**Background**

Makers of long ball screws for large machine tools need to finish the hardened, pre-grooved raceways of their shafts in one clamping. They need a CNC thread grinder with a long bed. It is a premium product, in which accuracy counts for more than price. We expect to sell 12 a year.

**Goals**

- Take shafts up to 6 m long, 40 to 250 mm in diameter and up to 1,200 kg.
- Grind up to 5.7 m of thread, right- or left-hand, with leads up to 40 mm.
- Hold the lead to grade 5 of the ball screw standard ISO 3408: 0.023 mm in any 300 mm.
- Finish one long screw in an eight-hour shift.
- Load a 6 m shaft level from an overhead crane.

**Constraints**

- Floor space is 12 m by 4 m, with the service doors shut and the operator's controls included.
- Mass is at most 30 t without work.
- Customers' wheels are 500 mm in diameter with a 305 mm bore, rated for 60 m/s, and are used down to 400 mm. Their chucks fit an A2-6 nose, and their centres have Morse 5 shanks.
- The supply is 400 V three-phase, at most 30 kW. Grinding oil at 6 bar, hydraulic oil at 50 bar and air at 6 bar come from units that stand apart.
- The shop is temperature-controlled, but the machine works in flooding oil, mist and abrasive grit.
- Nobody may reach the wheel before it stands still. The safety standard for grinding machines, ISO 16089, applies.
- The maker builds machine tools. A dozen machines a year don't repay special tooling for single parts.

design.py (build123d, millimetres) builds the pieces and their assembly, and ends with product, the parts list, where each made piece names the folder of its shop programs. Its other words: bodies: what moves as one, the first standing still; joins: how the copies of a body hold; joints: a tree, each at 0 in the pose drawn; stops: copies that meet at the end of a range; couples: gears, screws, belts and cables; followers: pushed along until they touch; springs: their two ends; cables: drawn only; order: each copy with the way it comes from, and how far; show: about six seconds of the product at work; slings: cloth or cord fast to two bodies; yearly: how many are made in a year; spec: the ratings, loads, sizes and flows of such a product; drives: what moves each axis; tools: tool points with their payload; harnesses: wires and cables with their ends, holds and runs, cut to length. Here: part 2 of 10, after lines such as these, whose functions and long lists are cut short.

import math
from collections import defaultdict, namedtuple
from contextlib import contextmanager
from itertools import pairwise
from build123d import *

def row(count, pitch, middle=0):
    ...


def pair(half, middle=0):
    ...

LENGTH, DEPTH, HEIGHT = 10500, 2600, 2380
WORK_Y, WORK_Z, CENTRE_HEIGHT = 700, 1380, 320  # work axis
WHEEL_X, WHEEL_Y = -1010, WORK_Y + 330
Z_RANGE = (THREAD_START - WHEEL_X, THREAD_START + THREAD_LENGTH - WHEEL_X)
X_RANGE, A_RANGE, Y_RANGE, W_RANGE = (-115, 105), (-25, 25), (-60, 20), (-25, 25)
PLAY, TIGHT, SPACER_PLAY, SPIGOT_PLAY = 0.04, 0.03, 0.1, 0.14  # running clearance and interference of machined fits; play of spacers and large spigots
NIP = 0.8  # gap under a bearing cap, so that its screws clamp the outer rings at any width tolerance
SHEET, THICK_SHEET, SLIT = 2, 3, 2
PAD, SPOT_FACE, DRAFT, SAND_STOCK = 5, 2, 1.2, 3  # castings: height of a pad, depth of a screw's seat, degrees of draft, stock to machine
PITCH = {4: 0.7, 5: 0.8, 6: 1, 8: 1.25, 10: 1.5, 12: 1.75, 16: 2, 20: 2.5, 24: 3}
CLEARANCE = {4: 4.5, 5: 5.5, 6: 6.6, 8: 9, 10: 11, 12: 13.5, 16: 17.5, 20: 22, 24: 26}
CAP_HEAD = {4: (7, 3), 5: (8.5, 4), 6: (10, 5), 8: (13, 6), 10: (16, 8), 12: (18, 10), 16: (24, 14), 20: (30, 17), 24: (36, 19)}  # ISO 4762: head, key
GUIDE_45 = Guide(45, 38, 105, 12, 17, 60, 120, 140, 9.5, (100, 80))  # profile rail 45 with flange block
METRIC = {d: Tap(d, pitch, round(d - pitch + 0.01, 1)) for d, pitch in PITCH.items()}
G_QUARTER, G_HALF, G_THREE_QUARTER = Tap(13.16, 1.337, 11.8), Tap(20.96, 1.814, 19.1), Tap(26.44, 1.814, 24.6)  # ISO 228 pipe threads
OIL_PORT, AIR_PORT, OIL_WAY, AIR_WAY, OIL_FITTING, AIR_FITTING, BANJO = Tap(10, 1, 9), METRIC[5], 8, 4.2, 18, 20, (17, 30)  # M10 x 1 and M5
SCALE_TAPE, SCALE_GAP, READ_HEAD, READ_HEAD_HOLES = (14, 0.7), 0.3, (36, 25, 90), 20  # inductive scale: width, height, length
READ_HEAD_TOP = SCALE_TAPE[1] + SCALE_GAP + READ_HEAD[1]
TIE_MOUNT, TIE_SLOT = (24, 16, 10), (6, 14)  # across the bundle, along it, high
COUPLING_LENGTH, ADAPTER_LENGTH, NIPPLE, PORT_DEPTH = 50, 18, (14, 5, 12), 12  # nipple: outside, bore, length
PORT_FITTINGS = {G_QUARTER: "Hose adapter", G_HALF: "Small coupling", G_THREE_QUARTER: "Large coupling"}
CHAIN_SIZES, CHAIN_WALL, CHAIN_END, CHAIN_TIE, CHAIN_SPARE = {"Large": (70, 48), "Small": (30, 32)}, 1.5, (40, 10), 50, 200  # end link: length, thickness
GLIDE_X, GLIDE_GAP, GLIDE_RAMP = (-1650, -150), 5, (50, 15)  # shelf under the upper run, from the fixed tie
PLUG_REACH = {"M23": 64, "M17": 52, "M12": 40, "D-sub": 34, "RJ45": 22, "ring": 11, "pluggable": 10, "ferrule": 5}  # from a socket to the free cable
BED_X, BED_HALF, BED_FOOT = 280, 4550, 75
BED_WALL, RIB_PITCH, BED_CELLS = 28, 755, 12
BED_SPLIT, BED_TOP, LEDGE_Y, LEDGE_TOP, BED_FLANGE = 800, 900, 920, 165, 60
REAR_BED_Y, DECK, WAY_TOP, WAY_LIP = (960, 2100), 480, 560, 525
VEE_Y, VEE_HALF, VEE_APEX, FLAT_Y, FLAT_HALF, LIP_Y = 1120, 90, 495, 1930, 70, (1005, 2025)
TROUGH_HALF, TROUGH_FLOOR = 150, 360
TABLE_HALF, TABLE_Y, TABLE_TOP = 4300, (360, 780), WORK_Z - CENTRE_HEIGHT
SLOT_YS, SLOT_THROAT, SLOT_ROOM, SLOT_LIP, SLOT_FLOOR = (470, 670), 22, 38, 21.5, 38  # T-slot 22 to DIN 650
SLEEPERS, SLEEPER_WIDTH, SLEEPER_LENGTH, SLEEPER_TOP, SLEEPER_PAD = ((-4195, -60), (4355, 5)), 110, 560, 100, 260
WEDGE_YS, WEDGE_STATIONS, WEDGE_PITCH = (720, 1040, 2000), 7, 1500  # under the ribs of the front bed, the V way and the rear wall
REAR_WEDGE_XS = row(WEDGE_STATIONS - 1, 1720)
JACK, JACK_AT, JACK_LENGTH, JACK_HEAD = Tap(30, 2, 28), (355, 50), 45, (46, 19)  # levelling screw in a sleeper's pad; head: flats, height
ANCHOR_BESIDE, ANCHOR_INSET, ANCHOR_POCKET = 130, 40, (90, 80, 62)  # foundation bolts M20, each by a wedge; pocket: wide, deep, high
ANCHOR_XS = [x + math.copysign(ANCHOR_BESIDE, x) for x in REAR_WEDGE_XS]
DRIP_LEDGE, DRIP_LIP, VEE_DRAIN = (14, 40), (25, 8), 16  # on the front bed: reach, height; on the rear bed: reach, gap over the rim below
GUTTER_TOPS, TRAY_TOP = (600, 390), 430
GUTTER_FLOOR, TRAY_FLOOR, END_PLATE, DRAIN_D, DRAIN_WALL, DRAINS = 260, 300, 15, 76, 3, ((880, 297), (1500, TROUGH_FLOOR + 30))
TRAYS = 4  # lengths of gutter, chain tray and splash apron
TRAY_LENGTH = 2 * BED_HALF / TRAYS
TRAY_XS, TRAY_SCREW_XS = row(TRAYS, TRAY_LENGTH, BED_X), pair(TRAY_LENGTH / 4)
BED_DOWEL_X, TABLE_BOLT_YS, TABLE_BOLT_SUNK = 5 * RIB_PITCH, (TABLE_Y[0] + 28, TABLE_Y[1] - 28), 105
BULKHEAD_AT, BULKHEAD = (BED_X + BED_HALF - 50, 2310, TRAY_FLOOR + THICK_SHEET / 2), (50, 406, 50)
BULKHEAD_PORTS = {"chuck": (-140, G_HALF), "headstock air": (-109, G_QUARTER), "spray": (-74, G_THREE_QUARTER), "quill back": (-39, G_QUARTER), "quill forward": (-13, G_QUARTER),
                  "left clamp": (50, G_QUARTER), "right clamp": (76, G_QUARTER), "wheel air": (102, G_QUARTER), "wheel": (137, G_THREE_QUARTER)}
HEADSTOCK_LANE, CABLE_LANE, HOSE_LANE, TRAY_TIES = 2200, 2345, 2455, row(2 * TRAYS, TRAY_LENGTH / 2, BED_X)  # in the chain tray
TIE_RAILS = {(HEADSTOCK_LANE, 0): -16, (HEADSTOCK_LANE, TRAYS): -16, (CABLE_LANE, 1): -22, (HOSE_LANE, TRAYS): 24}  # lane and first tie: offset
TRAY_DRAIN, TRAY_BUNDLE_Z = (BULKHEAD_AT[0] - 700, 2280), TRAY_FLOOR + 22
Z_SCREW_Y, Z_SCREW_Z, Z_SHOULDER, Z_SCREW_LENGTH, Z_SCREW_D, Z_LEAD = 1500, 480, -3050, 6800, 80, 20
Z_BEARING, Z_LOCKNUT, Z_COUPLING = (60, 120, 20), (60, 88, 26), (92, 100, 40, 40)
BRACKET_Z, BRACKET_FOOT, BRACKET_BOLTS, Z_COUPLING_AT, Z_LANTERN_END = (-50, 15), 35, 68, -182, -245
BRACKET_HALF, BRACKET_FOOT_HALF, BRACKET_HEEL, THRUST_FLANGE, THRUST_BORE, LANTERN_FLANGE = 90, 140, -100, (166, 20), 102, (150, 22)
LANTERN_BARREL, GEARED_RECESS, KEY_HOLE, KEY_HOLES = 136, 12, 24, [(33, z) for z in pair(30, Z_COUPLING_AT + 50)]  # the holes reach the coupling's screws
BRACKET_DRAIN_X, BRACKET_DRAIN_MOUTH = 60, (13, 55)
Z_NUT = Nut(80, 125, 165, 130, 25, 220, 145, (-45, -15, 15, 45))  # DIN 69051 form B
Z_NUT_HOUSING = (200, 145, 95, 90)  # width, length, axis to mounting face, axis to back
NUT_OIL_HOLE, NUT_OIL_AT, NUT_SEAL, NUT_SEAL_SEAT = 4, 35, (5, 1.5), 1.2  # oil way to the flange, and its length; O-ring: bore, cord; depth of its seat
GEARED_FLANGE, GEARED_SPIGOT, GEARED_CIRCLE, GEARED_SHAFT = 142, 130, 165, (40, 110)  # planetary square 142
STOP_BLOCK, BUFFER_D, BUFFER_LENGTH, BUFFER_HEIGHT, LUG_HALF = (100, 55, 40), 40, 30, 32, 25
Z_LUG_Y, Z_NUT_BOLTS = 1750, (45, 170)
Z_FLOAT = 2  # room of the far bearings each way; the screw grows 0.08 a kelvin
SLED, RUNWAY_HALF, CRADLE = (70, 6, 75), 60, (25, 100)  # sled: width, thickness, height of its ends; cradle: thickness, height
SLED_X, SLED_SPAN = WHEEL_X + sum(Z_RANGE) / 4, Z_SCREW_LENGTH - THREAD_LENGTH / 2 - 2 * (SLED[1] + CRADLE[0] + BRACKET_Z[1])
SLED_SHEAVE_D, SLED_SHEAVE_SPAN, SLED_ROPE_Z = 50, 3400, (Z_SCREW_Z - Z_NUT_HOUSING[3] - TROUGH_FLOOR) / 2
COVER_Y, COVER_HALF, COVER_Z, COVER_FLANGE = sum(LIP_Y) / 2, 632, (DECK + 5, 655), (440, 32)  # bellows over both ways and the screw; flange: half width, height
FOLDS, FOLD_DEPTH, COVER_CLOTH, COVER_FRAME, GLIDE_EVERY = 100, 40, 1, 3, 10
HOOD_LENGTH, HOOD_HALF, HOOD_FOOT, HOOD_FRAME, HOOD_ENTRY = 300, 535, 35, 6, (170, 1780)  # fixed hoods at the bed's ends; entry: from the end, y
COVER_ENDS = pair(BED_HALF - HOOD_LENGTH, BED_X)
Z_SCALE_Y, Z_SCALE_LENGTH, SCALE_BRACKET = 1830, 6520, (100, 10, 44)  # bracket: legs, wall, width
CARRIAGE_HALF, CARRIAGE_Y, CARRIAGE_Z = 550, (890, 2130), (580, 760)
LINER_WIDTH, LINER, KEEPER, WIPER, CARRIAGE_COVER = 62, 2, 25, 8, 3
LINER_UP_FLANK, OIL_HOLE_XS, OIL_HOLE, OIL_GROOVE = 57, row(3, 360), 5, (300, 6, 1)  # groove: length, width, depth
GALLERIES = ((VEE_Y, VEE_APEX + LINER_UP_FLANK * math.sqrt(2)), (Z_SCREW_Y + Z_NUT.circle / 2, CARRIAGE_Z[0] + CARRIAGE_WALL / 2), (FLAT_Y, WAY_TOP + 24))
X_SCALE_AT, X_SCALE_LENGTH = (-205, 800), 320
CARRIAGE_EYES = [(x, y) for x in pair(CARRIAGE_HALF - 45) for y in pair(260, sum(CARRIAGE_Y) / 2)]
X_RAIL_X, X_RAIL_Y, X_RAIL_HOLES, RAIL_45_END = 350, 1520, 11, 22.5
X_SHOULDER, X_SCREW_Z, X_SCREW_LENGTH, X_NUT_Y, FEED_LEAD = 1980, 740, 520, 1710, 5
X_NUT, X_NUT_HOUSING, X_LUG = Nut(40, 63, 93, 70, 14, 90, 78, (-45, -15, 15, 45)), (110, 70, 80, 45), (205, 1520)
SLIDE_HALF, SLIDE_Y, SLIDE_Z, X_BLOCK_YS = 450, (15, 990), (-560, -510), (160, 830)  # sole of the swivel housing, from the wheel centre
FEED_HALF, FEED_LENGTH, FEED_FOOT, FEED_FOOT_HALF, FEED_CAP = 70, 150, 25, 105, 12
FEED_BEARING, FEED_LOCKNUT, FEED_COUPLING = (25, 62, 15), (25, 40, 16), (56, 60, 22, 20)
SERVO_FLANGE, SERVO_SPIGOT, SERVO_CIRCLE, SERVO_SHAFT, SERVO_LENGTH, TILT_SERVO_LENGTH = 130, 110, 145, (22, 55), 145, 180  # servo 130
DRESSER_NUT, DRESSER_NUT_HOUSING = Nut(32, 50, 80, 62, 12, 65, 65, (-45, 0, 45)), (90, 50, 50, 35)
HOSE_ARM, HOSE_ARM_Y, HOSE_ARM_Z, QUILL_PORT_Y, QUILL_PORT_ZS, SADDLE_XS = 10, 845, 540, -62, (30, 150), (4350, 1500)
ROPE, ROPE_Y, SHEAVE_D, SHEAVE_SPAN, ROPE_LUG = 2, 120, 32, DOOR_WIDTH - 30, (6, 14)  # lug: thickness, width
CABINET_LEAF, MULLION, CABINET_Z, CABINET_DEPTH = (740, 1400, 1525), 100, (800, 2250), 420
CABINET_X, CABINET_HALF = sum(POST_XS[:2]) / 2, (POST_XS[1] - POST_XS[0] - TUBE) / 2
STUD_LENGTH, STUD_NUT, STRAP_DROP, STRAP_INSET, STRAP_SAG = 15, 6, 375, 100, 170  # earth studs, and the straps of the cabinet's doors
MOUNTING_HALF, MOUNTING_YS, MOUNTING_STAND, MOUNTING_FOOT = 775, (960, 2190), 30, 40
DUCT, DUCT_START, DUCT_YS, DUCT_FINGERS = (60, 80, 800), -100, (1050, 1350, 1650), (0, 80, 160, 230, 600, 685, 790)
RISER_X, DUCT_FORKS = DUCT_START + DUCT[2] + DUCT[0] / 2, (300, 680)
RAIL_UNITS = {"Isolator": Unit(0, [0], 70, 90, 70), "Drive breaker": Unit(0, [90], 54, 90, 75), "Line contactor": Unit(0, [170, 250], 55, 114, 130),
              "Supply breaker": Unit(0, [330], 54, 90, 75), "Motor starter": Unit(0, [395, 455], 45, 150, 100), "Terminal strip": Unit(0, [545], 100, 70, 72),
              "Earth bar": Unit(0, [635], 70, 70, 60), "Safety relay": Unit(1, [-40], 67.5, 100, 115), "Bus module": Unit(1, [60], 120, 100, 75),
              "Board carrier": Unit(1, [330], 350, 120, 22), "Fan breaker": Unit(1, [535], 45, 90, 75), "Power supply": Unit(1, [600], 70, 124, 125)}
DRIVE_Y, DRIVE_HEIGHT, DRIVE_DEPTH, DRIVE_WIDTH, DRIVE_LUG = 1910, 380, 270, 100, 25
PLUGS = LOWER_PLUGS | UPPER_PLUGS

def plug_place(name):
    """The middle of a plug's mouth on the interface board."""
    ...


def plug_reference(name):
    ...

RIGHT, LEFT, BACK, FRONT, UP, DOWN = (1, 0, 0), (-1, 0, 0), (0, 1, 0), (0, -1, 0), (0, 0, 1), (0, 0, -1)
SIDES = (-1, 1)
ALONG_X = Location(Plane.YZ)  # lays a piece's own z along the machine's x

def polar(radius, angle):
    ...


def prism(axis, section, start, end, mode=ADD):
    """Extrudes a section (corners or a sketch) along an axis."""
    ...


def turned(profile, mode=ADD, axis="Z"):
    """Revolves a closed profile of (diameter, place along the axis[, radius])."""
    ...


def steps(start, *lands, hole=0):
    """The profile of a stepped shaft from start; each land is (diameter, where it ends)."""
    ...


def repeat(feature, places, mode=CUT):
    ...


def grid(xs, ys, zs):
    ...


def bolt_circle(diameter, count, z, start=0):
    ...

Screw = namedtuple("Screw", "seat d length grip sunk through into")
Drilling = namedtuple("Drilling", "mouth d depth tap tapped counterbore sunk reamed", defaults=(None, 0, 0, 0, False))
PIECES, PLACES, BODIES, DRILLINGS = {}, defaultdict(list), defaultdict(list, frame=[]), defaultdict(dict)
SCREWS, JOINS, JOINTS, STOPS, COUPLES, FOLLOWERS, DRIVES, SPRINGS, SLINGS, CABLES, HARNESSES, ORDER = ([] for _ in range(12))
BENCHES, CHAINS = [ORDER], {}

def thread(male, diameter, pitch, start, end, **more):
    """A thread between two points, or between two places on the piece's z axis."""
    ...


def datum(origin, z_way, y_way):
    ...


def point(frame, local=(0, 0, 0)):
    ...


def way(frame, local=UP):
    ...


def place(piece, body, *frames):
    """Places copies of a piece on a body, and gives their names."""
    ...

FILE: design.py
def frame_of(name):
    piece, _, number = name.rpartition("-")
    return PLACES[piece][int(number) - 1]


def put(names, come=UP, travel=300):
    """One step of the assembly; come is the way that the copies come from, or a list of moves outward."""
    BENCHES[-1].append({"put": list(names), **({"path": come} if isinstance(come[0], (list, tuple)) else {"from": list(come), "travel": travel})})
    return names


def fit(piece, body, frames, come=UP, travel=300, **joins):
    """Places copies, puts them on in one step, and joins them (weld=, press=, glue=, clamp=) to the copies named."""
    names = put(place(piece, body, *(frames if isinstance(frames, list) else [frames])), come, travel)
    for kind, others in joins.items():
        join(kind, names, others)
    return names


def fit_unit(parts, frame, come=UP, travel=300):
    """Puts the parts {piece: body} of one bought unit on in one step."""
    names = [place(piece, body, frame) for piece, body in parts.items()]
    put(sum(names, []), come, travel)
    return names


def join(kind, names, others):
    JOINS.extend([name, other, kind] for name in names for other in others)


@contextmanager
def aside(group, come=UP, travel=300):
    """What is fitted within is built on the bench first, and goes on as one."""
    BENCHES.append([])
    yield
    built = BENCHES.pop()
    BENCHES[-1].append({"group": group, "steps": built})
    put(["@" + group], come, travel)


def fasten(size, body, through, into, grip, frame, out, points, sunk=0, kind="Cap", reach=0, then=()):
    """Screws from points on a face that looks toward out, through grip mm of some pieces into another.
    sunk is the depth of the counterbore; reach lengthens their way in, and then gives its further moves outward."""
    diameter, length = (int(v) for v in size[1:].split("x"))
    seats = [frame * Location(Plane(p, z_dir=out)) * Pos(0, 0, -sunk) for p in points]
    SCREWS.extend(Screw(seat, diameter, length, grip - sunk, sunk, through.split(", "), into) for seat in seats)
    piece, come, travel = f"{kind} screw {size}", way(frame, out), length + sunk + reach + 2
    PIECES[piece] = {"bought": f"ISO4762 {size}"} if kind == "Cap" else {"bought": f"ISO7380 {size}", "finish": "zinc steel"}
    return fit(piece, body, seats, [[v * travel for v in come], *then] if then else come, travel)


def fasten_sheet(through, into, frame, out, points, body="frame", size="M6x12", then=()):
    return fasten(size, body, through, into, SHEET * len(through.split(", ")), frame, out, points, kind="Button", then=then)


def tighten(size, body, piece, frame, outside, hole, places):
    """The screws across the slits of clamping hubs, at places along the frame's z."""
    fasten(size, body, piece, piece, (outside + SLIT) / 2, frame, BACK, grid([(outside + hole) / 4], [outside / 2], places), round(0.35 * outside), reach=100)


def tighten_coupling(size, body, piece, frame, sizes):
    outside, length, hole, _ = sizes
    tighten(size, body, piece, frame, outside, hole, pair(0.3 * length, length / 2))


def drill(copy, frame, out, points, diameter, depth, **more):
    """Holes in a copy, from points on a face that looks toward out."""
    for p in points:
        mouth = frame_of(copy).inverse() * frame * Location(Plane(p, z_dir=out))
        DRILLINGS[copy.rpartition("-")[0]][(diameter, *(round(v, 2) for v in point(mouth) + way(mouth)))] = Drilling(mouth, diameter, depth, **more)


def tap(copy, frame, out, points, size, depth, **more):
    drill(copy, frame, out, points, size.core, depth + math.ceil(2 * size.pitch), tap=size, tapped=depth, **more)


def lifting_threads(copy, frame, out, points, diameter):
    """For eye bolts to DIN 580."""
    tap(copy, frame, out, points, METRIC[diameter], round(1.75 * diameter))


def dowel(size, body, through, into, grip, frame, out, points, sunk=0):
    """Pins in holes that are reamed through one copy into another; they stand 1.5 diameters deep in the second."""
    diameter = int(size.split("x")[0])
    piece, inward = f"Dowel pin {size}", -Vector(out)
    drill(through, frame, out, points, diameter, grip, reamed=True, counterbore=diameter + 10 if sunk else 0, sunk=sunk)
    drill(into, frame, out, [Vector(p) + inward * grip for p in points], diameter, 1.5 * diameter + 2, reamed=True)
    PIECES[piece] = {"bought": f"ISO2338 {size}"}
    tips = [frame * Location(Plane(Vector(p) + inward * (grip + 1.5 * diameter), z_dir=out)) for p in points]
    fit(piece, body, tips, way(frame, out), grip + 2 * diameter, press=[into])


def fit_port(piece, body, into, frame, out, at, size, depth, passage=None, spot_face=0, sunk=SPOT_FACE):
    """A fitting or plug in a tapped port; passage is the (diameter, depth) of the drilling that goes on behind it."""
    sunk *= bool(spot_face)
    if passage and passage[0] == size.core:
        drill(into, frame, out, [at], *passage, tap=size, tapped=sunk + depth, counterbore=spot_face, sunk=sunk)
    else:
        tap(into, frame, out, [at], size, sunk + depth, counterbore=spot_face, sunk=sunk)
        if passage:
            drill(into, frame, out, [at], *passage)
    return fit(piece, body, frame * Location(Plane(at, z_dir=out)) * Pos(0, 0, -sunk), way(frame, out), depth + 12)


def joint(name, kind, on, frame, axis, travel=None, stops=(), **more):
    """A joint that moves the body of the same name; stops are the pairs of copies that meet at the ends of its travel."""
    JOINTS.append({"name": name, "type": kind, "on": on, "moves": name, "at": point(frame), "axis": way(frame, axis), **({"range": list(travel)} if travel else {}), **more})
    STOPS.extend({"joint": name, "at": end, "between": between} for end, between in zip(travel or (), stops) if between)


def range_of(name):
    return next(entry["range"] for entry in JOINTS if entry["name"] == name)


def screws_of(piece, room):
    """The screws that pass or enter a piece within its bounding box, in the piece's own coordinates."""
    found = {}
    for screw in (s for s in SCREWS if piece == s.into or piece in s.through):
        depths = [screw.grip + 1] if piece == screw.into else [0.5, screw.grip / 2, screw.grip - 0.5]
        for frame in PLACES[piece]:
            head = frame.inverse() * screw.seat
            if any(all(lo <= v <= hi for lo, v, hi in zip(room.min, point(head, (0, 0, -depth)), room.max)) for depth in depths):
                found[tuple(round(v, 2) for v in point(head) + way(head))] = screw._replace(seat=head)
    return list(found.values())


def tapped_holes(piece):
    """The threads that the screws of the fitting list find in a bought piece."""
    found = {}
    for screw in (s for s in SCREWS if s.into == piece):
        head = min((frame.inverse() * screw.seat for frame in PLACES[piece]), key=lambda s: s.position.length)
        ends = [point(head, (0, 0, -depth)) for depth in (screw.grip, screw.length + 2 * PITCH[screw.d])]
        found[tuple(round(v, 2) for v in ends[0])] = thread(False, screw.d, PITCH[screw.d], *ends)
    return list(found.values())


def drillings_of(piece, room):
    """Every hole that the fitting list asks of a piece, in the piece's own coordinates."""
    found = list(DRILLINGS[piece].values())
    for s in screws_of(piece, room):
        size, engaged = METRIC[s.d], s.length - s.grip
        if piece in s.through:
            found.append(Drilling(s.seat * Pos(0, 0, s.sunk), CLEARANCE[s.d], s.sunk + s.grip, counterbore=s.sunk and CAP_HEAD[s.d][0] + (1 if s.d < 8 else 2), sunk=s.sunk))
        if piece == s.into:
            found.append(Drilling(s.seat * Pos(0, 0, -s.grip), size.core, engaged + 4 * size.pitch, size, engaged + 2 * size.pitch))
    return found


def screw_holes(part, piece):
    """Cuts a piece's clearance holes, counterbores, threads, dowel holes and oil ways."""
    patterns = defaultdict(list)
    for hole in drillings_of(piece, part.part.bounding_box()):
        lands = [(hole.counterbore, -hole.sunk), (hole.tap and hole.tap.d, -hole.tapped), (hole.d, -hole.depth)]
        patterns[tuple(land for land in lands if land[0])].append(hole.mouth)
    for lands, mouths in patterns.items():
        repeat(revolved(steps(0, *lands)), mouths)


def drilled(body, piece):
    with BuildPart() as part:
        add(body)
        screw_holes(part, piece)
    return part.part


def revolved(profile):
    with BuildPart() as part:
        turned(profile)
    return part.part


def extruded(axis, section, start, end):
    with BuildPart() as part:
        prism(axis, section, start, end)
    return part.part


def copies(piece, shape):
    return [frame * shape for frame in PLACES[piece]]


# ======== Harnesses ========
Chain = namedtuple("Chain", "width height rise upper lower link")
CORE_COLOURS = ("brown", "blue", "black", "white", "grey", "pink", "violet", "orange")


def fair_length(line, first, last):
    """The length of a smooth curve through points, that starts and ends in the directions given."""
    legs = [(b - a).normalized() for a, b in pairwise(line)]
    headings = [first, *((a + b).normalized() for a, b in pairwise(legs)), last]
    return sum(Bezier(a, a + u * (b - a).length / 3, b - v * (b - a).length / 3, b).length for (a, b), (u, v) in zip(pairwise(line), pairwise(headings)))


def dressed_length(line):
    """The length of wire that is bent at each point; a square corner saves 6."""
    legs = [b - a for a, b in pairwise(line)]
    return sum(leg.length for leg in legs) - sum(a.get_angle(b) for a, b in pairwise(legs)) / 15


class Harness:
    """Ends, holds, runs and wires; it is laid at the step of the assembly at which its with block ends."""

    def __init__(self, name):
        self.name, self.ends, self.holds, self.runs, self.wires, self.cables, self.spots = name, {}, {}, [], [], [], {}

    def __enter__(self):
        return self

    def __exit__(self, *_):
        HARNESSES.append({"name": self.name, "after": ORDER[-1]["put"][-1], "ends": self.ends, "holds": self.holds, "runs": self.runs, "wires": self.wires, "cables": self.cables})

    def end(self, name, copy, by, at, out, frame=None, **more):
        """An end on a copy, in the copy's own coordinates or a frame's; so are its row and exit."""
        frame = frame or frame_of(copy)
        ways = {word: way(frame, more[word]) for word in ("row", "exit") if word in more}
        self.ends[name] = {"on": copy, "by": by, "at": point(frame, at), "out": way(frame, out), **more, **ways}
        heading = Vector(ways.get("exit", way(frame, out)))
        self.spots[name] = (Vector(point(frame, at)) + (Vector(way(frame, out)) + heading) * PLUG_REACH.get(by.split()[0], 0) / 2, heading)
        return name

    def open_end(self, name, frame, at, out):
        self.ends[name] = {"by": "open", "at": point(frame, at), "out": way(frame, out)}
        self.spots[name] = (Vector(point(frame, at)), Vector(way(frame, out)))
        return name

    def plug(self, name):
        """An end on the interface board."""
        frame, (x, y), reference = frame_of("Interface board-1"), plug_place(name), plug_reference(name)
        out = way(frame, BACK if y > 0 else FRONT)
        self.ends[reference] = {"board": "Interface board-1", "ref": reference, "out": out, "keyed": "coding pins"}
        self.spots[reference] = (Vector(point(frame, (x, y, 6))) + Vector(out) * PLUG_REACH["pluggable"], Vector(out))
        return reference

    def terminals(self, name, copy, side, z=40, x=0, pitch=16, **more):
        """A row of terminals on the top (1) or bottom (-1) of a unit on a rail."""
        return self.end(name, copy, "ferrule", (x, side * RAIL_UNITS[copy.rpartition("-")[0]].height / 2, z), (0, side, 0), row=RIGHT, pitch=pitch, **more)

    def earth(self, name, stud):
        return self.end(name, stud, "ring M8", (0, 0, STUD_NUT), BACK, row=UP)

    def hold(self, name, frame, at, along, **how):
        """A tie (tie=), a grommet (by=), or else a loose fork."""
        self.holds[name] = {**how, "at": point(frame, at), "along": way(frame, along)}
        self.spots[name] = (Vector(point(frame, at)), Vector(way(frame, along)))
        return name

    def mount(self, name, body, into, frame, out, at, along, bundle):
        """A tie on a mount that is screwed into a copy."""
        tap(into, frame, out, [at], METRIC[6], 10)
        seat = frame * datum(at, out, along)
        return self.hold(name, seat, (0, 0, TIE_MOUNT[2] + bundle / 2), BACK, tie=fit("Tie mount", body, seat, way(seat), 20)[0])

    def run(self, *stations, frame=Pos(), slack=0, **more):
        """Ends and holds by name, with the frame's points between them; each free length is that of a fair curve through these, and the slack."""
        via = list(stations[:1])
        for a, b in pairwise(k for k, station in enumerate(stations) if isinstance(station, str)):
            between = [point(frame, at) for at in stations[a + 1:b]]
            (start, first), (end, last) = self.spots[stations[a]], self.spots[stations[b]]
            line = [start, *map(Vector, between), end]
            first *= 1 if stations[a] in self.ends else math.copysign(1, first.dot(line[1] - start))
            last *= -1 if stations[b] in self.ends else math.copysign(1, last.dot(end - line[-2]))
            length = dressed_length(line) if more.get("dressed") else fair_length(line, first.normalized(), last.normalized())
            via += [math.ceil(length + slack), *between, stations[b]]
        self.runs.append({"via": via, **{word.rstrip("_"): value for word, value in more.items()}})

    def chain(self, fixed, piece, bundle):
        """On from a tie through an energy chain; gives the tie on its end link, which is threaded before the shelf hides it."""
        chain = CHAINS[piece]
        moving = self.hold(piece, frame_of(chain.link), (-CHAIN_TIE, 0, -CHAIN_END[1] - bundle / 2), RIGHT, tie=chain.link, after=chain.link)
        self.holds[fixed]["along"] = self.holds[moving]["along"]
        radius = (self.spots[moving][0] - self.spots[fixed][0]).Z / 2
        length = round(chain.lower + chain.upper + 2 * CHAIN_TIE - CHAIN_END[0] / 2 + math.pi * radius)
        self.runs.append({"via": [fixed, length, point(frame_of(piece + "-1"), (chain.lower + radius, 0, chain.rise / 2)), moving], "chain": True})
        return moving

    def ducted(self, ends, z, outlets=(), fork_xs=DUCT_FORKS):
        """Leads ends on the mounting plate through the ducts, where the harness lies at the depth z; gives the holds at its outlets (x, y)."""
        def station(at):
            return at if isinstance(at, str) else self.hold(f"duct {at[0]:g} {at[1]:g}", MOUNTING, at, RIGHT if at[0] < RISER_X else BACK)

        outlets, ways = [(x, y, z) for x, y in outlets], []
        for name in ends:
            (x, y, high), side = point(MOUNTING.inverse(), self.spots[name][0]), self.spots[name][1].Z
            level = min((level for level in DUCT_YS if (level - y) * side > 0), key=lambda level: abs(level - y))
            ways.append([name, (x, (y + level - side * DUCT[0] / 2) / 2, high), (x, level, z), (min((fork for fork in fork_xs if fork > x + 35), default=fork_xs[-1]), level, z)])
        rises = any(x == RISER_X for x, _, _ in outlets) or len({path[-1][1] for path in ways}) > 1
        forks = {path[-1] for path in ways} | {(RISER_X, path[-1][1], z) for path in ways if rises}
        for axis, place_on_it in [(1, level) for level in DUCT_YS] + [(0, RISER_X)]:
            ways += map(list, pairwise(sorted(at for at in {*forks, *outlets} if at[axis] == place_on_it)))
        for at in sorted(forks):
            meeting = [path for path in ways if at in (path[0], path[-1])]
            if len(meeting) == 2:
                first, second = (path if path[-1] == at else path[::-1] for path in meeting)
                ways = [path for path in ways if path not in meeting] + [first + second[-2::-1]]
        for path in ways:
            level = next((at[1] for at in path if not isinstance(at, str) and at[0] < RISER_X and at[1] in DUCT_YS), None)
            stub = "on" in self.ends.get(path[0], ()) and len(path) == 4 and abs(path[-1][0] - path[-2][0]) < DUCT[0]
            self.run(station(path[0]), *path[1:-1], station(path[-1]), frame=MOUNTING, dressed=True, **({} if stub else {"in_": f"Wiring duct-{(*DUCT_YS, None).index(level) + 1}"}))
        return [station(at) for at in outlets]

    def wire(self, net, start, end, size, amps):
        self.wires.append([net, start, end, size, amps])

    def phases(self, prefix, start, end, section, amps):
        for k in (1, 2, 3):
            self.wire(f"{prefix}L{k}", f"{start}.{k}", f"{end}.{k}", f"{section} mm2 black", amps)

    def cable(self, kind, start, end, nets=(), amps=0.1, **more):
        """A cable with a core for each net, pin to pin; a hose or a ready-made cable has none."""
        cores = [[net, str(k + 1), str(k + 1), *(("green-yellow", 0) if net == "PE" else (CORE_COLOURS[k], amps))] for k, net in enumerate(nets)]
        self.cables.append({"kind": kind, "from": start, "to": end, **({"cores": cores} if cores else {}), **more})

    def field_cable(self, kind, plug, end, amps):
        self.cable(kind, plug_reference(plug), end, PLUGS[plug], amps)

    def bulkhead(self, name):
        """The end of a hose on the fitting of its port."""
        size = BULKHEAD_PORTS[name][1]
        number = [port for port, (_, other) in BULKHEAD_PORTS.items() if other is size].index(name) + 1
        return self.end(name + " port", f"{PORT_FITTINGS[size]}-{number}", "fitting", (0, 0, ADAPTER_LENGTH if size is G_QUARTER else COUPLING_LENGTH), UP)

    def along_tray(self, lane, start, end):
        """Ties along the rails in the chain tray, counted from the left; gives the first and the last."""
        step = 1 if end > start else -1
        rails = {first + k: f"Tie rail-{n}" for n, (at, first) in enumerate(TIE_RAILS, 1) if at == lane for k in range(TRAYS)}
        ties = [self.hold(f"tray {k}", Pos(), (TRAY_TIES[k], lane, TRAY_BUNDLE_Z), (step, 0, 0), tie=rails[k]) for k in range(start, end + step, step)]
        self.run(*ties, cover="ties")
        return ties[0], ties[-1]

    def entry(self, copy):
        return self.hold("entry", frame_of(copy), (0, 0, 0), UP, by=copy)

    def drive(self, copy, motors, encoders):
        """The motor terminals under one drive module, the encoder plugs on its front, and the fork at which their cables meet."""
        frame, bottom = frame_of(copy), -DRIVE_HEIGHT / 2
        fork = self.hold(copy, frame, (0, bottom - 300, 130), FRONT)
        for name, z in zip(motors, (190, 235)):
            self.run(self.end(name + " drive", copy, "ferrule", (0, bottom, z), FRONT, row=RIGHT, pitch=7.5), fork)
        for name, x, y in zip(encoders, row(3, -28), row(3, 35, bottom + 60)):
            socket = self.end(name + " input", copy, "RJ45", (x, y, DRIVE_DEPTH), UP, row=RIGHT, keyed="sleeves")
            self.run(socket, (x, y - 45, DRIVE_DEPTH + 65), (x / 2, bottom - 130, DRIVE_DEPTH), fork, frame=frame)
        return fork

    def servo(self, letter, copy, places, section, amps, **angled):
        """Power and encoder cable of a servo; gives their ends on it."""
        nets = [letter + phase for phase in "UVW"] + ["PE"]
        ends = [self.end(f"{letter} {name}", copy, plug, at, DOWN, **angled) for name, plug, at in zip(("motor", "encoder"), ("M23 6", "M23 12"), places)]
        self.cable(f"{len(nets)}x{section} screened chain cable", letter + " drive", ends[0], nets, amps)
        self.encoder(letter, ends[1])
        return ends

    def encoder(self, name, end, more=()):
        lines = ("5V", "GND", "DATA+", "DATA-", "CLOCK+", "CLOCK-", *more)
        self.cable(f"{len(lines)}x0.25 screened chain cable", name + " input", end, [f"{name} {line}" for line in lines])


# ======== Fitting list, in the order of assembly ========
BED = Pos(BED_X, 0, 0)
CARRIAGE = Pos(WHEEL_X, 0, 0)
HEAD = Pos(WHEEL_X, WHEEL_Y, WORK_Z)
CABINET = Pos(CABINET_X, DEPTH - SHEET, 0)
MOUNTING = CABINET * datum((0, SHEET + MOUNTING_STAND - CABINET_DEPTH, 0), BACK, UP)
CELL_XS = row(BED_CELLS, RIB_PITCH)


def fit_bearings(name, fixed, turning, frame, places, come, travel):
    """Bearings that slide into their housing along the frame's z, one after the other; gives their inner rings."""
    return [fit_unit({f"{name} outer ring": fixed, f"{name} inner ring": turning}, frame * Pos(0, 0, z), way(frame, come), travel)[1][0] for z in places]


def fit_stop(body, into, frame, buffer=True):
    """A stop block on the frame's y = 0, whose face or buffer ends at z = 0 and looks along z."""
    frame *= Pos(0, 0, -BUFFER_LENGTH * buffer)
    stop = fit("Stop block", body, frame, way(frame, BACK), 100)
    tap(stop[0], frame, UP, [(0, BUFFER_HEIGHT, 0)], METRIC[10], 24)
    fasten("M12x60", body, "Stop block", into, STOP_BLOCK[1], frame, BACK, grid(pair(34), [STOP_BLOCK[1]], [-STOP_BLOCK[2] / 2]), 13)
    return fit("Buffer", body, frame * Pos(0, BUFFER_HEIGHT, 0), way(frame), 25) if buffer else stop


def fit_small_buffer(into, frame, *moves):
    tap(into, frame, UP, [(0, 0, 0)], METRIC[10], 14)
    return fit("Small buffer", "frame", frame, list(moves))


def fit_rail(piece, guide, holes, size, body, into, frame, under="", packing=0):
    """A profile rail along the frame's z, screwed down at every hole."""
    fit(piece, body, frame, way(frame, BACK), 60)
    fasten(size, body, piece + under, into, guide.height + packing, frame, BACK, grid([0], [guide.height], row(holes, guide.pitch)), guide.sunk)


def fit_chain(piece, glide, size, body, floor, tie, carrier, hanger, side, come):
    """An energy chain along x with its bend toward a side, from a tie on its floor to the end link under a carrier."""
    (width, height), turn = CHAIN_SIZES[size], Rot(0, 0, 90 - 90 * side)
    foot, head = Pos(*tie) * turn * Pos(CHAIN_TIE, 0, 0), hanger * turn
    link, = fit(f"{size} chain end", body, head, come)
    fasten("M6x10", body, f"{size} chain end", carrier, CHAIN_END[1], head, DOWN, [(0, 0, -CHAIN_END[1])], 6.5)
    ahead, _, rise = point(foot.inverse() * head, (-CHAIN_END[0] / 2, 0, -CHAIN_END[1]))
    straight = round(max(abs(ahead + side * end) for end in range_of(body)) + CHAIN_SPARE, -1)
    CHAINS[piece] = Chain(width, height, rise, (straight - ahead) / 2, (straight + ahead) / 2, link)
    shelf = Pos(*tie) * turn
    under = min(range(len(PLACES[floor])), key=lambda k: abs(PLACES[floor][k].position.X - point(shelf, (sum(GLIDE_X) / 2, 0, 0))[0]))
    fit(glide, "frame", shelf, come if GLIDE_X[0] < ahead < GLIDE_X[1] else come[1:], weld=[f"{floor}-{under + 1}"])
    fit(piece, "frame", foot, come)
    # In the gutter this screw lies under oil, and takes thread sealant
    fasten("M6x10", "frame", piece, floor, CHAIN_WALL, foot, UP, [(-15, -width / 2 - 2, CHAIN_WALL)], kind="Button")


def fit_ball_nut(screw, nut_piece, housing, nut, size, turning, sliding, frame, at):
    """A ball screw with its nut, whose flange bears at z = at on the nut housing. On Z and X the oil crosses that joint inside an O-ring."""
    names = [place(screw, turning, frame), place(nut_piece, sliding, frame * Pos(0, 0, at))]
    put(sum(names, []))
    seat = frame * Pos(0, 0, at)
    ports = [] if nut is DRESSER_NUT else [(nut.circle / 2, 0, 0)]
    for port in ports:
        fit("Nut seal", sliding, seat * Pos(*port), way(frame), 10)
    names.append(fit(housing, sliding, seat, way(frame), Z_SCREW_LENGTH if nut is Z_NUT else X_SCREW_LENGTH))
    drill(names[-1][0], seat, DOWN, ports, NUT_OIL_HOLE, NUT_OIL_AT)
    spots = [(*polar(nut.circle / 2, turn + angle), at - nut.thick) for turn in (0, 180) for angle in nut.angles]
    fasten(size, sliding, nut_piece, housing, nut.thick, frame, DOWN, spots)
    return names


def fit_feed_unit(fixed, turning, frame, shaft, motor="Servo"):
    """Cap, thrust pair, locknut, housing, coupling and servo, slid in turn on to the journal of a screw or worm."""
    out, width = way(frame, DOWN), FEED_BEARING[2]
    fit("Feed cap", fixed, frame, out, 120)
    join("press", fit_bearings("Feed", fixed, turning, frame, (-width, -2 * width), DOWN, 100), shaft)
    fit("Feed locknut", turning, frame * Pos(0, 0, -2 * width - FEED_LOCKNUT[2]), out, 80)
    fit("Feed housing", fixed, frame, out, 120)
    fasten("M6x25", fixed, "Feed cap", "Feed housing", FEED_CAP + NIP, frame, UP, bolt_circle(80, 3, FEED_CAP, 90))
    hubs = frame * Pos(0, 0, -120)
    clutch = fit("Feed coupling", turning, hubs, out, 120, clamp=shaft)
    case, rotor = fit_unit({f"{motor} case": fixed, f"{motor} shaft": turning}, frame * Pos(0, 0, -FEED_LENGTH), out, 80)
    join("clamp", clutch, rotor)
    fasten("M8x25", fixed, f"{motor} case", "Feed housing", 12, frame, DOWN, bolt_circle(SERVO_CIRCLE, 4, -FEED_LENGTH - 12, 45))
    tighten_coupling("M5x20", turning, "Feed coupling", hubs, FEED_COUPLING)
    return case + rotor


def bolt_feed_unit(body, into, frame):
    fasten("M10x40", body, "Feed housing", into, FEED_FOOT, frame, BACK, grid(pair(FEED_FOOT_HALF - 17), [FEED_FOOT - FEED_HALF], pair(50, -FEED_LENGTH / 2)))


def bolt_geared_servo(into, frame):
    for x, y, z in bolt_circle(GEARED_CIRCLE, 4, -15, 45):
        fasten("M10x35", "frame", "Geared servo case", into, 15, frame, DOWN, [(x, y, z)], then=[way(frame, (0, y / 2, 0)), way(frame, (-260, 0, 0))])


def tray_at(x):
    """The length of the tray behind the bed that lies at x."""
    k = int((x - BED_X + BED_HALF) // TRAY_LENGTH) + 1
    return "Drain tray-1" if k == TRAYS else f"Chain tray-{k}"


def fit_beds():
    bed = fit("Front bed", "frame", BED)
    sleepers = [Pos(x, y, 0) for x, y in SLEEPERS]
    # The rear row is staggered, so that a socket on an extension reaches every screw in a straight line, from the front or the rear.
    stations = row(WEDGE_STATIONS, WEDGE_PITCH)
    wedges = [[BED * Pos(x, y, 0) * Rot(0, 0, 180 * (y <= BED_SPLIT)) for x in xs] for xs, y in zip((stations, stations, REAR_WEDGE_XS), WEDGE_YS)]
    join("rests", bed, fit("Levelling wedge", "frame", wedges[0], BACK, 700))
    # A screw on each sleeper carries 17 kN of the toe, and sets roll and twist against the wedges.
    for k, seat in enumerate(sleepers):
        with aside(f"sleeper {k + 1}", FRONT, SLEEPER_LENGTH):
            tap(fit("Bed sleeper", "frame", seat)[0], seat, UP, [(0, *JACK_AT)], JACK, JACK_AT[1])
            join("rests", bed, fit("Levelling screw", "frame", seat * Pos(0, JACK_AT[0], BED_FOOT - JACK_HEAD[1]), UP, JACK_LENGTH))
    rear = fit("Rear bed", "frame", BED, [(0, 0, 50), (0, 2 * DRIP_LEDGE[0], 0), (0, 0, 850)])
    join("rests", rear, fit("Levelling wedge", "frame", wedges[1] + wedges[2], BACK, 1400))
    drill(rear[0], BED, DOWN, grid(ANCHOR_XS, [REAR_BED_Y[1] - ANCHOR_INSET], [BED_FOOT]), CLEARANCE[24], BED_WALL)
    drill(rear[0], BED, FRONT, grid(CELL_XS, [VEE_Y - VEE_HALF], [VEE_APEX - 2]), VEE_DRAIN, VEE_HALF + VEE_DRAIN)  # the root of the V drains over the deck to the gutter
    fasten("M24x100", "frame", "Rear bed", "Front bed", BED_FLANGE, BED, UP, grid(CELL_XS[::3] + CELL_XS[2::3], [(BED_SPLIT + LEDGE_Y) / 2], [LEDGE_TOP + BED_FLANGE]), SPOT_FACE)
    dowel("16x80", "frame", rear[0], bed[0], BED_FLANGE, BED, UP, grid(pair(BED_DOWEL_X), [(BED_SPLIT + LEDGE_Y) / 2], [LEDGE_TOP + BED_FLANGE]))
    gutter, tray = [], []
    for x in TRAY_XS:
        length = Pos(x, 0, 0)
        gutter = fit("Gutter", "frame", length, RIGHT, TRAY_XS[-1] + TRAY_LENGTH - x + 20, weld=gutter)  # slid in under the drip edges of both beds
        fasten("M8x20", "frame", "Gutter", "Front bed", THICK_SHEET, length, BACK, grid(TRAY_SCREW_XS, [BED_SPLIT + THICK_SHEET], [GUTTER_TOPS[0] - 20]))
        for at in (at for at in SADDLE_XS if abs(at - x) < TRAY_LENGTH / 2):
            fit("Weld saddle", "frame", datum((at, HOSE_ARM_Y, GUTTER_FLOOR + THICK_SHEET / 2), UP, LEFT), UP, 900, weld=gutter)
        piece = "Drain tray" if x == TRAY_XS[-1] else "Chain tray"
        tray = fit(piece, "frame", length, BACK, 100, weld=tray)
        fasten("M8x20", "frame", piece, "Rear bed", THICK_SHEET, length, BACK, grid(TRAY_SCREW_XS, [REAR_BED_Y[1] + THICK_SHEET], [TRAY_TOP - 20]))
    for side, piece, length in zip(SIDES, ("End plate", "Drain plate"), (["Gutter-1", "Chain tray-1"], gutter)):
        end = BED * Pos(side * (BED_HALF + END_PLATE / 2), 0, 0)
        plate = fit(piece, "frame", end, (side, 0, 0), 100, glue=rear + length)  # bedded in oil-proof sealant
        fasten("M10x35", "frame", piece, "Rear bed", END_PLATE, end, (side, 0, 0), grid([side * END_PLATE / 2], row(4, 340, 1530), [TROUGH_FLOOR - 60]))
    fit("Drain spigot", "frame", [BED * Pos(BED_HALF + END_PLATE, *at) * ALONG_X for at in DRAINS], RIGHT, 100, weld=plate)
    fit("Drain spigot", "frame", datum((*TRAY_DRAIN, TRAY_FLOOR - THICK_SHEET / 2), DOWN, BACK), DOWN, 50, weld=tray)
    for (lane, first), offset in TIE_RAILS.items():
        xs = TRAY_TIES[first:first + TRAYS]
        fit("Tie rail", "frame", Pos(sum(xs) / TRAYS, lane + offset, TRAY_FLOOR + THICK_SHEET / 2), UP, 100, weld=sorted({tray_at(x) for x in xs}))
    bulkhead = Pos(*BULKHEAD_AT)
    block_copy, = fit("Bulkhead", "frame", bulkhead, [(0, 0, 60), (0, 40, 0), (-60, 0, 0), (0, 0, 300)], glue=tray)  # bedded in sealant, it dams the end of the tray
    fasten("M8x20", "frame", "Drain tray", "Bulkhead", THICK_SHEET, bulkhead, DOWN, grid([0], pair(BULKHEAD[1] / 2 - 18), [-THICK_SHEET]))
    for y, size in BULKHEAD_PORTS.values():
        fit_port(PORT_FITTINGS[size], "frame", block_copy, bulkhead, LEFT, (-BULKHEAD[0] / 2, y, BULKHEAD[2] / 2), size, BULKHEAD[0])
    table, = fit("Table", "frame", BED)
    lifting_threads(table, BED, UP, grid(pair(2354), [sum(SLOT_YS) / 2], [TABLE_TOP]), 24)
    staggered = [(x, TABLE_BOLT_YS[k % 2], TABLE_TOP) for k, x in enumerate(CELL_XS[1:-1])]
    fasten("M16x80", "frame", "Table", "Front bed", TABLE_TOP - BED_TOP, BED, UP, grid(pair(CELL_XS[-1]), TABLE_BOLT_YS, [TABLE_TOP]) + staggered, TABLE_BOLT_SUNK)
    dowel("16x80", "frame", table, bed[0], TABLE_TOP - BED_TOP, BED, UP, grid(pair(BED_DOWEL_X - 150), TABLE_BOLT_YS[:1], [TABLE_TOP]), TABLE_BOLT_SUNK)

def fit_read_head(size, body, under, grip, frame, sunk=0):
    """Hangs under a piece, over the tape that lies on the frame's y = 0."""
    fit("Read head", body, frame, way(frame, FRONT), 50)
    fasten(size, body, under, "Read head", grip, frame, BACK, grid([0], [READ_HEAD_TOP + grip], pair(READ_HEAD_HOLES)), sunk)


def fit_sled_anchor(body, into, seat):
    tap(into, seat, UP, [(0, 0, 0)], METRIC[8], 10)
    fit("Sled anchor", body, seat, way(seat), 800)


def fit_screw_supports():
    """Two cradles, half the screw's length apart, slide under it on either side of the nut."""
    body, middle, (_, wall, _) = "screw supports", Pos(SLED_X, Z_SCREW_Y, TROUGH_FLOOR), SLED
    with aside(body, UP, 800):
        (sled,), cradles = fit("Support sled", body, middle), []
        for side in SIDES:
            cradles += fit("Screw cradle", body, middle * Pos(side * (SLED_SPAN / 2 + wall), 0, 0) * Rot(0, 0, -90 * side), (side, 0, 0), 50)
            fasten("M8x25", body, "Support sled", "Screw cradle", wall, middle, (-side, 0, 0), [(side * SLED_SPAN / 2, 0, 28)])
        studs = grid(pair(SLED_SHEAVE_SPAN / 2), [SLED_SHEAVE_D / 2], [wall + PLAY])
        tap(sled, middle, UP, studs, METRIC[8], wall)
        fit("Sled sheave", body, [middle * Pos(at) for at in studs], UP, 30)
    fit_sled_anchor("frame", "Rear bed-1", Pos(WHEEL_X + sum(Z_RANGE) / 2, Z_SCREW_Y + SLED_SHEAVE_D, TROUGH_FLOOR))
    joint(body, "slide", "frame", middle, RIGHT, [end / 2 for end in Z_RANGE], [[cradle, f"Thrust bracket-{k}"] for k, cradle in enumerate(cradles, 1)])


def reeve_sled_rope():
    """A rope runs round both sheaves of the sled. Its rear run is fast to the bed and its front run to the nut housing, so the cradles go half as far as the nut."""
    radius, (post, hanger) = SLED_SHEAVE_D / 2, PLACES["Sled anchor"]
    for end in SIDES:
        sheave = Pos(SLED_X + end * SLED_SHEAVE_SPAN / 2, Z_SCREW_Y + radius, TROUGH_FLOOR + SLED_ROPE_Z)
        wrap = [sheave * Rot(0, 0, -end * angle) * Pos(0, radius, 0) for angle in (0, 90, 180)]
        CABLES.append({"d": ROPE, "finish": "stainless steel", "through": [
            ["frame", point(post, (0, 0, SLED_ROPE_Z)), [end, 0, 0]], *(["screw supports", point(at), way(at, (end, 0, 0))] for at in wrap),
            ["z axis", point(hanger, (0, 0, SLED_ROPE_Z)), [-end, 0, 0]]]})
    COUPLES.append({"follows": "screw supports", "drive": "z axis", "ratio": 0.5, "cable": True})


def fit_z_axis():
    drive_end = datum((Z_SHOULDER, Z_SCREW_Y, Z_SCREW_Z), RIGHT, UP)
    far_end = datum((Z_SHOULDER + Z_SCREW_LENGTH, Z_SCREW_Y, Z_SCREW_Z), LEFT, UP)
    width, grip = Z_BEARING[2], THRUST_FLANGE[1]
    fit_screw_supports()
    with aside("z drive", UP, 800):
        screw, nut, housing = fit_ball_nut("Z screw", "Z nut", "Z nut housing", Z_NUT, "M12x45", "z screw", "z axis", drive_end, WHEEL_X - Z_NUT_HOUSING[1] / 2 - Z_SHOULDER)
        fit_sled_anchor("z axis", housing[0], Pos(WHEEL_X, Z_SCREW_Y, Z_SCREW_Z - Z_NUT_HOUSING[3]) * Rot(180, 0, 0))
        for end, cover, room, seated in ((drive_end, "Z lantern", 0, 0), (far_end, "Z end cap", Z_FLOAT, NIP)):
            out = way(end, DOWN)
            fit("Thrust bracket", "frame", end, out, 200)
            join("press", fit_bearings("Thrust", "frame", "z screw", end, (-width - room, -2 * width - room), DOWN, 160), screw)
            fit("Thrust locknut", "z screw", end * Pos(0, 0, -2 * width - room - Z_LOCKNUT[2]), out, 120)
            fit(cover, "frame", end * Pos(0, 0, seated), out, 120)
            for x in pair(BRACKET_BOLTS):
                fasten("M10x40", "frame", cover, "Thrust bracket", grip + NIP - seated, end, DOWN, grid([x], pair(BRACKET_BOLTS), [BRACKET_Z[0] + seated - grip]), then=[way(end, (2 * x, 0, 0))])
        hubs = drive_end * Pos(0, 0, Z_COUPLING_AT)
        clutch = fit("Z coupling", "z screw", hubs, LEFT, 200, clamp=screw)
        case, shaft = fit_unit({"Geared servo case": "frame", "Geared servo shaft": "z screw"}, drive_end * Pos(0, 0, Z_LANTERN_END), LEFT, 150)
        join("clamp", clutch, shaft)
        bolt_geared_servo("Z lantern", drive_end * Pos(0, 0, Z_LANTERN_END))
        drill("Z lantern-1", drive_end, BACK, [(x, LANTERN_BARREL / 2, z) for x, z in KEY_HOLES], KEY_HOLE, LANTERN_BARREL / 2)
        tighten_coupling("M10x30", "z screw", "Z coupling", hubs, Z_COUPLING)
    for end, bracket in ((drive_end, "Thrust bracket-1"), (far_end, "Thrust bracket-2")):
        xs, foot = pair((BRACKET_HALF + BRACKET_FOOT_HALF) / 2), [TROUGH_FLOOR + BRACKET_FOOT - Z_SCREW_Z]
        fasten("M16x60", "frame", "Thrust bracket", "Rear bed", BRACKET_FOOT, end, BACK, grid(xs, foot, pair(32, -42)))
        dowel("12x50", "frame", bracket, "Rear bed-1", BRACKET_FOOT, end, BACK, grid(xs, foot, [-42]))
        for out, z, sizes in ((DOWN, BRACKET_HEEL, (CLEARANCE[8], BRACKET_Z[1] - BRACKET_DRAIN_MOUTH[1] - BRACKET_HEEL)), (UP, BRACKET_Z[1], BRACKET_DRAIN_MOUTH)):
            drill(bracket, end, out, grid(pair(BRACKET_DRAIN_X), [foot[0] - BRACKET_FOOT / 2], [z]), *sizes)  # lets the oil in the trough run past
    buffers = [fit_stop("frame", "Rear bed", datum((WHEEL_X + end + side * LUG_HALF, Z_LUG_Y, DECK), (-side, 0, 0), UP)) for side, end in zip(SIDES, Z_RANGE)]
    head_x = -CARRIAGE_HALF - (SCALE_BRACKET[0] + SCALE_BRACKET[1]) / 2
    fit("Z scale", "frame", datum((WHEEL_X + head_x + sum(Z_RANGE) / 2, Z_SCALE_Y, DECK), RIGHT, UP), UP, 200, glue=["Rear bed-1"])
    with aside("lined carriage", UP, 800):
        carriage = fit("Carriage", "z axis", CARRIAGE)
        flanks = [CARRIAGE * Pos(0, VEE_Y, VEE_APEX) * Rot(45 * side, 0, 0) * Pos(0, LINER_UP_FLANK * side, LINER) for side in SIDES]
        for piece, seats in (("Way liner", flanks), ("Flat liner", [CARRIAGE * Pos(0, FLAT_Y, WAY_TOP + LINER)])):
            drill(fit(piece, "z axis", seats, DOWN, 100, glue=carriage)[0], seats[0], UP, grid(OIL_HOLE_XS, [0], [0]), OIL_HOLE, LINER)
    lifting_threads(carriage[0], CARRIAGE, UP, [(x, y, CARRIAGE_Z[1]) for x, y in CARRIAGE_EYES], 20)
    for flank in flanks:
        drill(carriage[0], flank, DOWN, grid(OIL_HOLE_XS, [0], [0]), OIL_HOLE, LINER_UP_FLANK - LINER)
    drill(carriage[0], CARRIAGE, DOWN, grid(OIL_HOLE_XS, [FLAT_Y], [WAY_TOP + LINER]), OIL_HOLE, GALLERIES[2][1] - WAY_TOP - LINER)
    nut_pad = (NUT_OIL_AT - Z_NUT_HOUSING[1] / 2, GALLERIES[1][0], CARRIAGE_Z[0] - PAD)
    drill(carriage[0], CARRIAGE, DOWN, [nut_pad], OIL_HOLE, GALLERIES[1][1] - nut_pad[2])
    drill(housing[0], CARRIAGE, UP, [nut_pad], OIL_WAY, Z_NUT_HOUSING[2] + NUT_OIL_HOLE)
    channel = X_SCREW_Z - FEED_HALF - PAD
    fasten("M16x100", "z axis", "Carriage", "Z nut housing", channel - nut_pad[2], CARRIAGE, UP, grid(pair(Z_NUT_BOLTS[0]), pair(Z_NUT_BOLTS[1], Z_SCREW_Y), [channel]), 16)
    for side in SIDES:
        out = (side, 0, 0)
        for y, turn in zip(LIP_Y, (0, 180)):
            keeper = CARRIAGE * Pos(side * (CARRIAGE_HALF + KEEPER / 2), y, WAY_LIP)
            fit("Keeper", "z axis", keeper * Rot(0, 0, turn), [(0, 30 if turn else -30, 0), (0, 0, 700)])
            fasten("M10x40", "z axis", "Keeper", "Carriage", KEEPER, keeper, out, grid([side * KEEPER / 2], pair(18, 40 if turn else -40), [70]))
        for piece, y in (("Vee wiper", VEE_Y), ("Flat wiper", FLAT_Y)):
            wiper = CARRIAGE * Pos(side * (CARRIAGE_HALF + WIPER / 2), y, WAY_TOP)
            fit(piece, "z axis", wiper, UP, 300)
            fasten("M6x20", "z axis", piece, "Carriage", WIPER, wiper, out, grid([side * WIPER / 2], pair(45), [33]))
    corner = CARRIAGE * Pos(-CARRIAGE_HALF, Z_SCALE_Y, DECK + READ_HEAD_TOP)
    with aside("z read head", UP, 400):
        fit("Scale bracket", "z axis", corner * Rot(0, 0, 180))
        fit_read_head("M6x20", "z axis", "Scale bracket", SCALE_BRACKET[1], CARRIAGE * datum((head_x, Z_SCALE_Y, DECK), RIGHT, UP))
    fasten("M6x20", "z axis", "Scale bracket", "Carriage", SCALE_BRACKET[1], corner, LEFT, grid([-SCALE_BRACKET[1]], pair(12), [SCALE_BRACKET[0] - 12]))
    fit_port("Earth stud", "z axis", carriage[0], CARRIAGE, UP, (CARRIAGE_HALF - 30, CARRIAGE_Y[1] - 35, CARRIAGE_Z[1]), METRIC[8], 13)
    fit_way_lubrication()
    joint("z axis", "slide", "frame", CARRIAGE * Pos(0, VEE_Y, WAY_TOP), RIGHT, Z_RANGE, [carriage + buffer for buffer in buffers])
    joint("z screw", "hinge", "frame", drive_end, UP)
    COUPLES.append({"follows": "z screw", "drive": "z axis", "ratio": -360 / Z_LEAD, "between": screw + nut, "unit": True})
    reeve_sled_rope()
    DRIVES.append({"joint": "z axis", "by": case + shaft, "rated": 24000, "peak": 60000, "speed": 100})  # 18.6 N m, 5:1, lead 20


def fit_end_hoods():
    """They roof both ends of the rear bed, carry the lines that cross it, and take the bellows."""
    for side, piece, plate in zip(SIDES, ("Left hood", "Right hood"), ("End plate-1", "Drain plate-1")):
        end = BED * Pos(side * BED_HALF, COVER_Y, 0) * Rot(0, 0, 90 + 90 * side)
        with aside(piece.lower()):
            hood = fit(piece, "frame", end)
            fit("Hood frame", "frame", end * Pos(HOOD_LENGTH, 0, 0), (-side, 0, 0), 30, weld=hood)
        join("glue", hood, [plate])  # a bead of oil-proof sealant
        feet = grid(pair(HOOD_LENGTH / 3, HOOD_LENGTH / 2), pair(HOOD_HALF + HOOD_FOOT - 14), [DECK + THICK_SHEET])
        fasten("M6x12", "frame", piece, "Rear bed", THICK_SHEET, end, UP, feet, kind="Button")


def fit_way_covers():
    """A bellows from each end of the carriage to its hood. Their skirts hang outside the ways, and drip into gutter and tray."""
    z = COVER_Z[1] + COVER_FLANGE[1] / 2
    for side, piece, fixed in zip(SIDES, ("Left way cover", "Right way cover"), COVER_ENDS):
        moving = WHEEL_X + side * CARRIAGE_HALF
        cover, = fit(piece, "frame", Pos(fixed, COVER_Y, 0) * Rot(0, 0, 90 + 90 * side), UP, 400)
        for body, into, x, out in (("frame", "Hood frame", fixed, -side), ("z axis", "Carriage", moving, side)):
            fasten("M6x10", body, piece, into, COVER_FRAME, Pos(x, COVER_Y, z), (out, 0, 0), grid([out * COVER_FRAME], row(4, 270), [0]), kind="Button")
        SLINGS.append([cover, "frame", "z axis"])


def fit_x_axis():
    top = CARRIAGE_Z[1]
    for x in pair(X_RAIL_X):
        fit_rail("X rail", GUIDE_45, X_RAIL_HOLES, "M12x40", "z axis", "Carriage", CARRIAGE * datum((x, X_RAIL_Y, top), BACK, UP))
        fit("Large block", "x axis", [CARRIAGE * datum((x, WHEEL_Y + y, top), BACK, UP) for y in X_BLOCK_YS], BACK, 1100)
    buffers = [fit_stop("z axis", "Carriage", CARRIAGE * datum((X_LUG[0], X_LUG[1] + end + side * LUG_HALF, top), (0, -side, 0), UP)) for side, end in zip(SIDES, X_RANGE)]
    feed = CARRIAGE * datum((0, X_SHOULDER, X_SCREW_Z), FRONT, UP)
    with aside("x drive"):
        screw, nut, _ = fit_ball_nut("X screw", "X nut", "X nut housing", X_NUT, "M8x30", "x screw", "x axis", feed, X_SHOULDER - X_NUT_Y)
        servo = fit_feed_unit("z axis", "x screw", feed, screw)
    bolt_feed_unit("z axis", "Carriage", feed)
    reading = CARRIAGE * datum((X_SCALE_AT[0], WHEEL_Y + X_SCALE_AT[1], top), BACK, UP)
    fit("X scale", "z axis", reading * Pos(0, 0, sum(X_RANGE) / 2), UP, 100, glue=["Carriage-1"])
    with aside("x slide"):
        slide = fit("Swivel housing", "x axis", HEAD)
        fit_read_head("M6x60", "x axis", "Swivel housing", WORK_Z + SLIDE_Z[1] - top - READ_HEAD_TOP, reading, 34)
    lifting_threads(slide[0], HEAD, UP, grid(pair(X_RAIL_X - 120), X_BLOCK_YS[:1], SLIDE_Z[1:]) + [(0, X_BLOCK_YS[1], SLIDE_Z[1])], 16)
    sole = SLIDE_Z[1] - SLIDE_Z[0]
    spots = [p for x in pair(X_RAIL_X) for y in X_BLOCK_YS for p in grid(row(2, GUIDE_45.holes[0], x), row(2, GUIDE_45.holes[1], y), [SLIDE_Z[1]])]
    fasten("M12x50", "x axis", "Swivel housing", "Large block", sole, HEAD, UP, spots, 15)
    fasten("M12x60", "x axis", "Swivel housing", "X nut housing", sole, HEAD, UP, grid(pair(38), pair(20, X_NUT_Y - WHEEL_Y - X_NUT_HOUSING[1] / 2), [SLIDE_Z[1]]), 13)
    for at in grid(pair(X_RAIL_X), X_BLOCK_YS, SLIDE_Z[1:]):  # each is sunk to pass under the hoods, and leads to the top port of its block
        fit_port("Oil nipple", "x axis", slide[0], HEAD, UP, at, OIL_PORT, 10, (OIL_HOLE, sole), 20, 12)
    for side, y, hood in zip(SIDES, CARRIAGE_Y, ("Front way hood", "Rear way hood")):
        plate = CARRIAGE * Pos(0, y + side * CARRIAGE_COVER / 2, 0)
        fit(hood, "z axis", plate, UP, 1400)
        fasten("M6x12", "z axis", hood, "Carriage", CARRIAGE_COVER, plate, (0, side, 0), grid(pair(CARRIAGE_HALF - 12) + pair(X_RAIL_X), [side * CARRIAGE_COVER / 2], [top - 40]), kind="Button")
    joint("x axis", "slide", "z axis", CARRIAGE * Pos(0, X_RAIL_Y, top), BACK, X_RANGE, [slide + buffer for buffer in buffers])
    joint("x screw", "hinge", "z axis", feed, DOWN)
    COUPLES.append({"follows": "x screw", "drive": "x axis", "ratio": -360 / FEED_LEAD, "between": screw + nut, "unit": True})
    DRIVES.append({"joint": "x axis", "by": servo, "rated": 6000, "peak": 15000, "speed": 25})  # 5.4 N m, lead 5
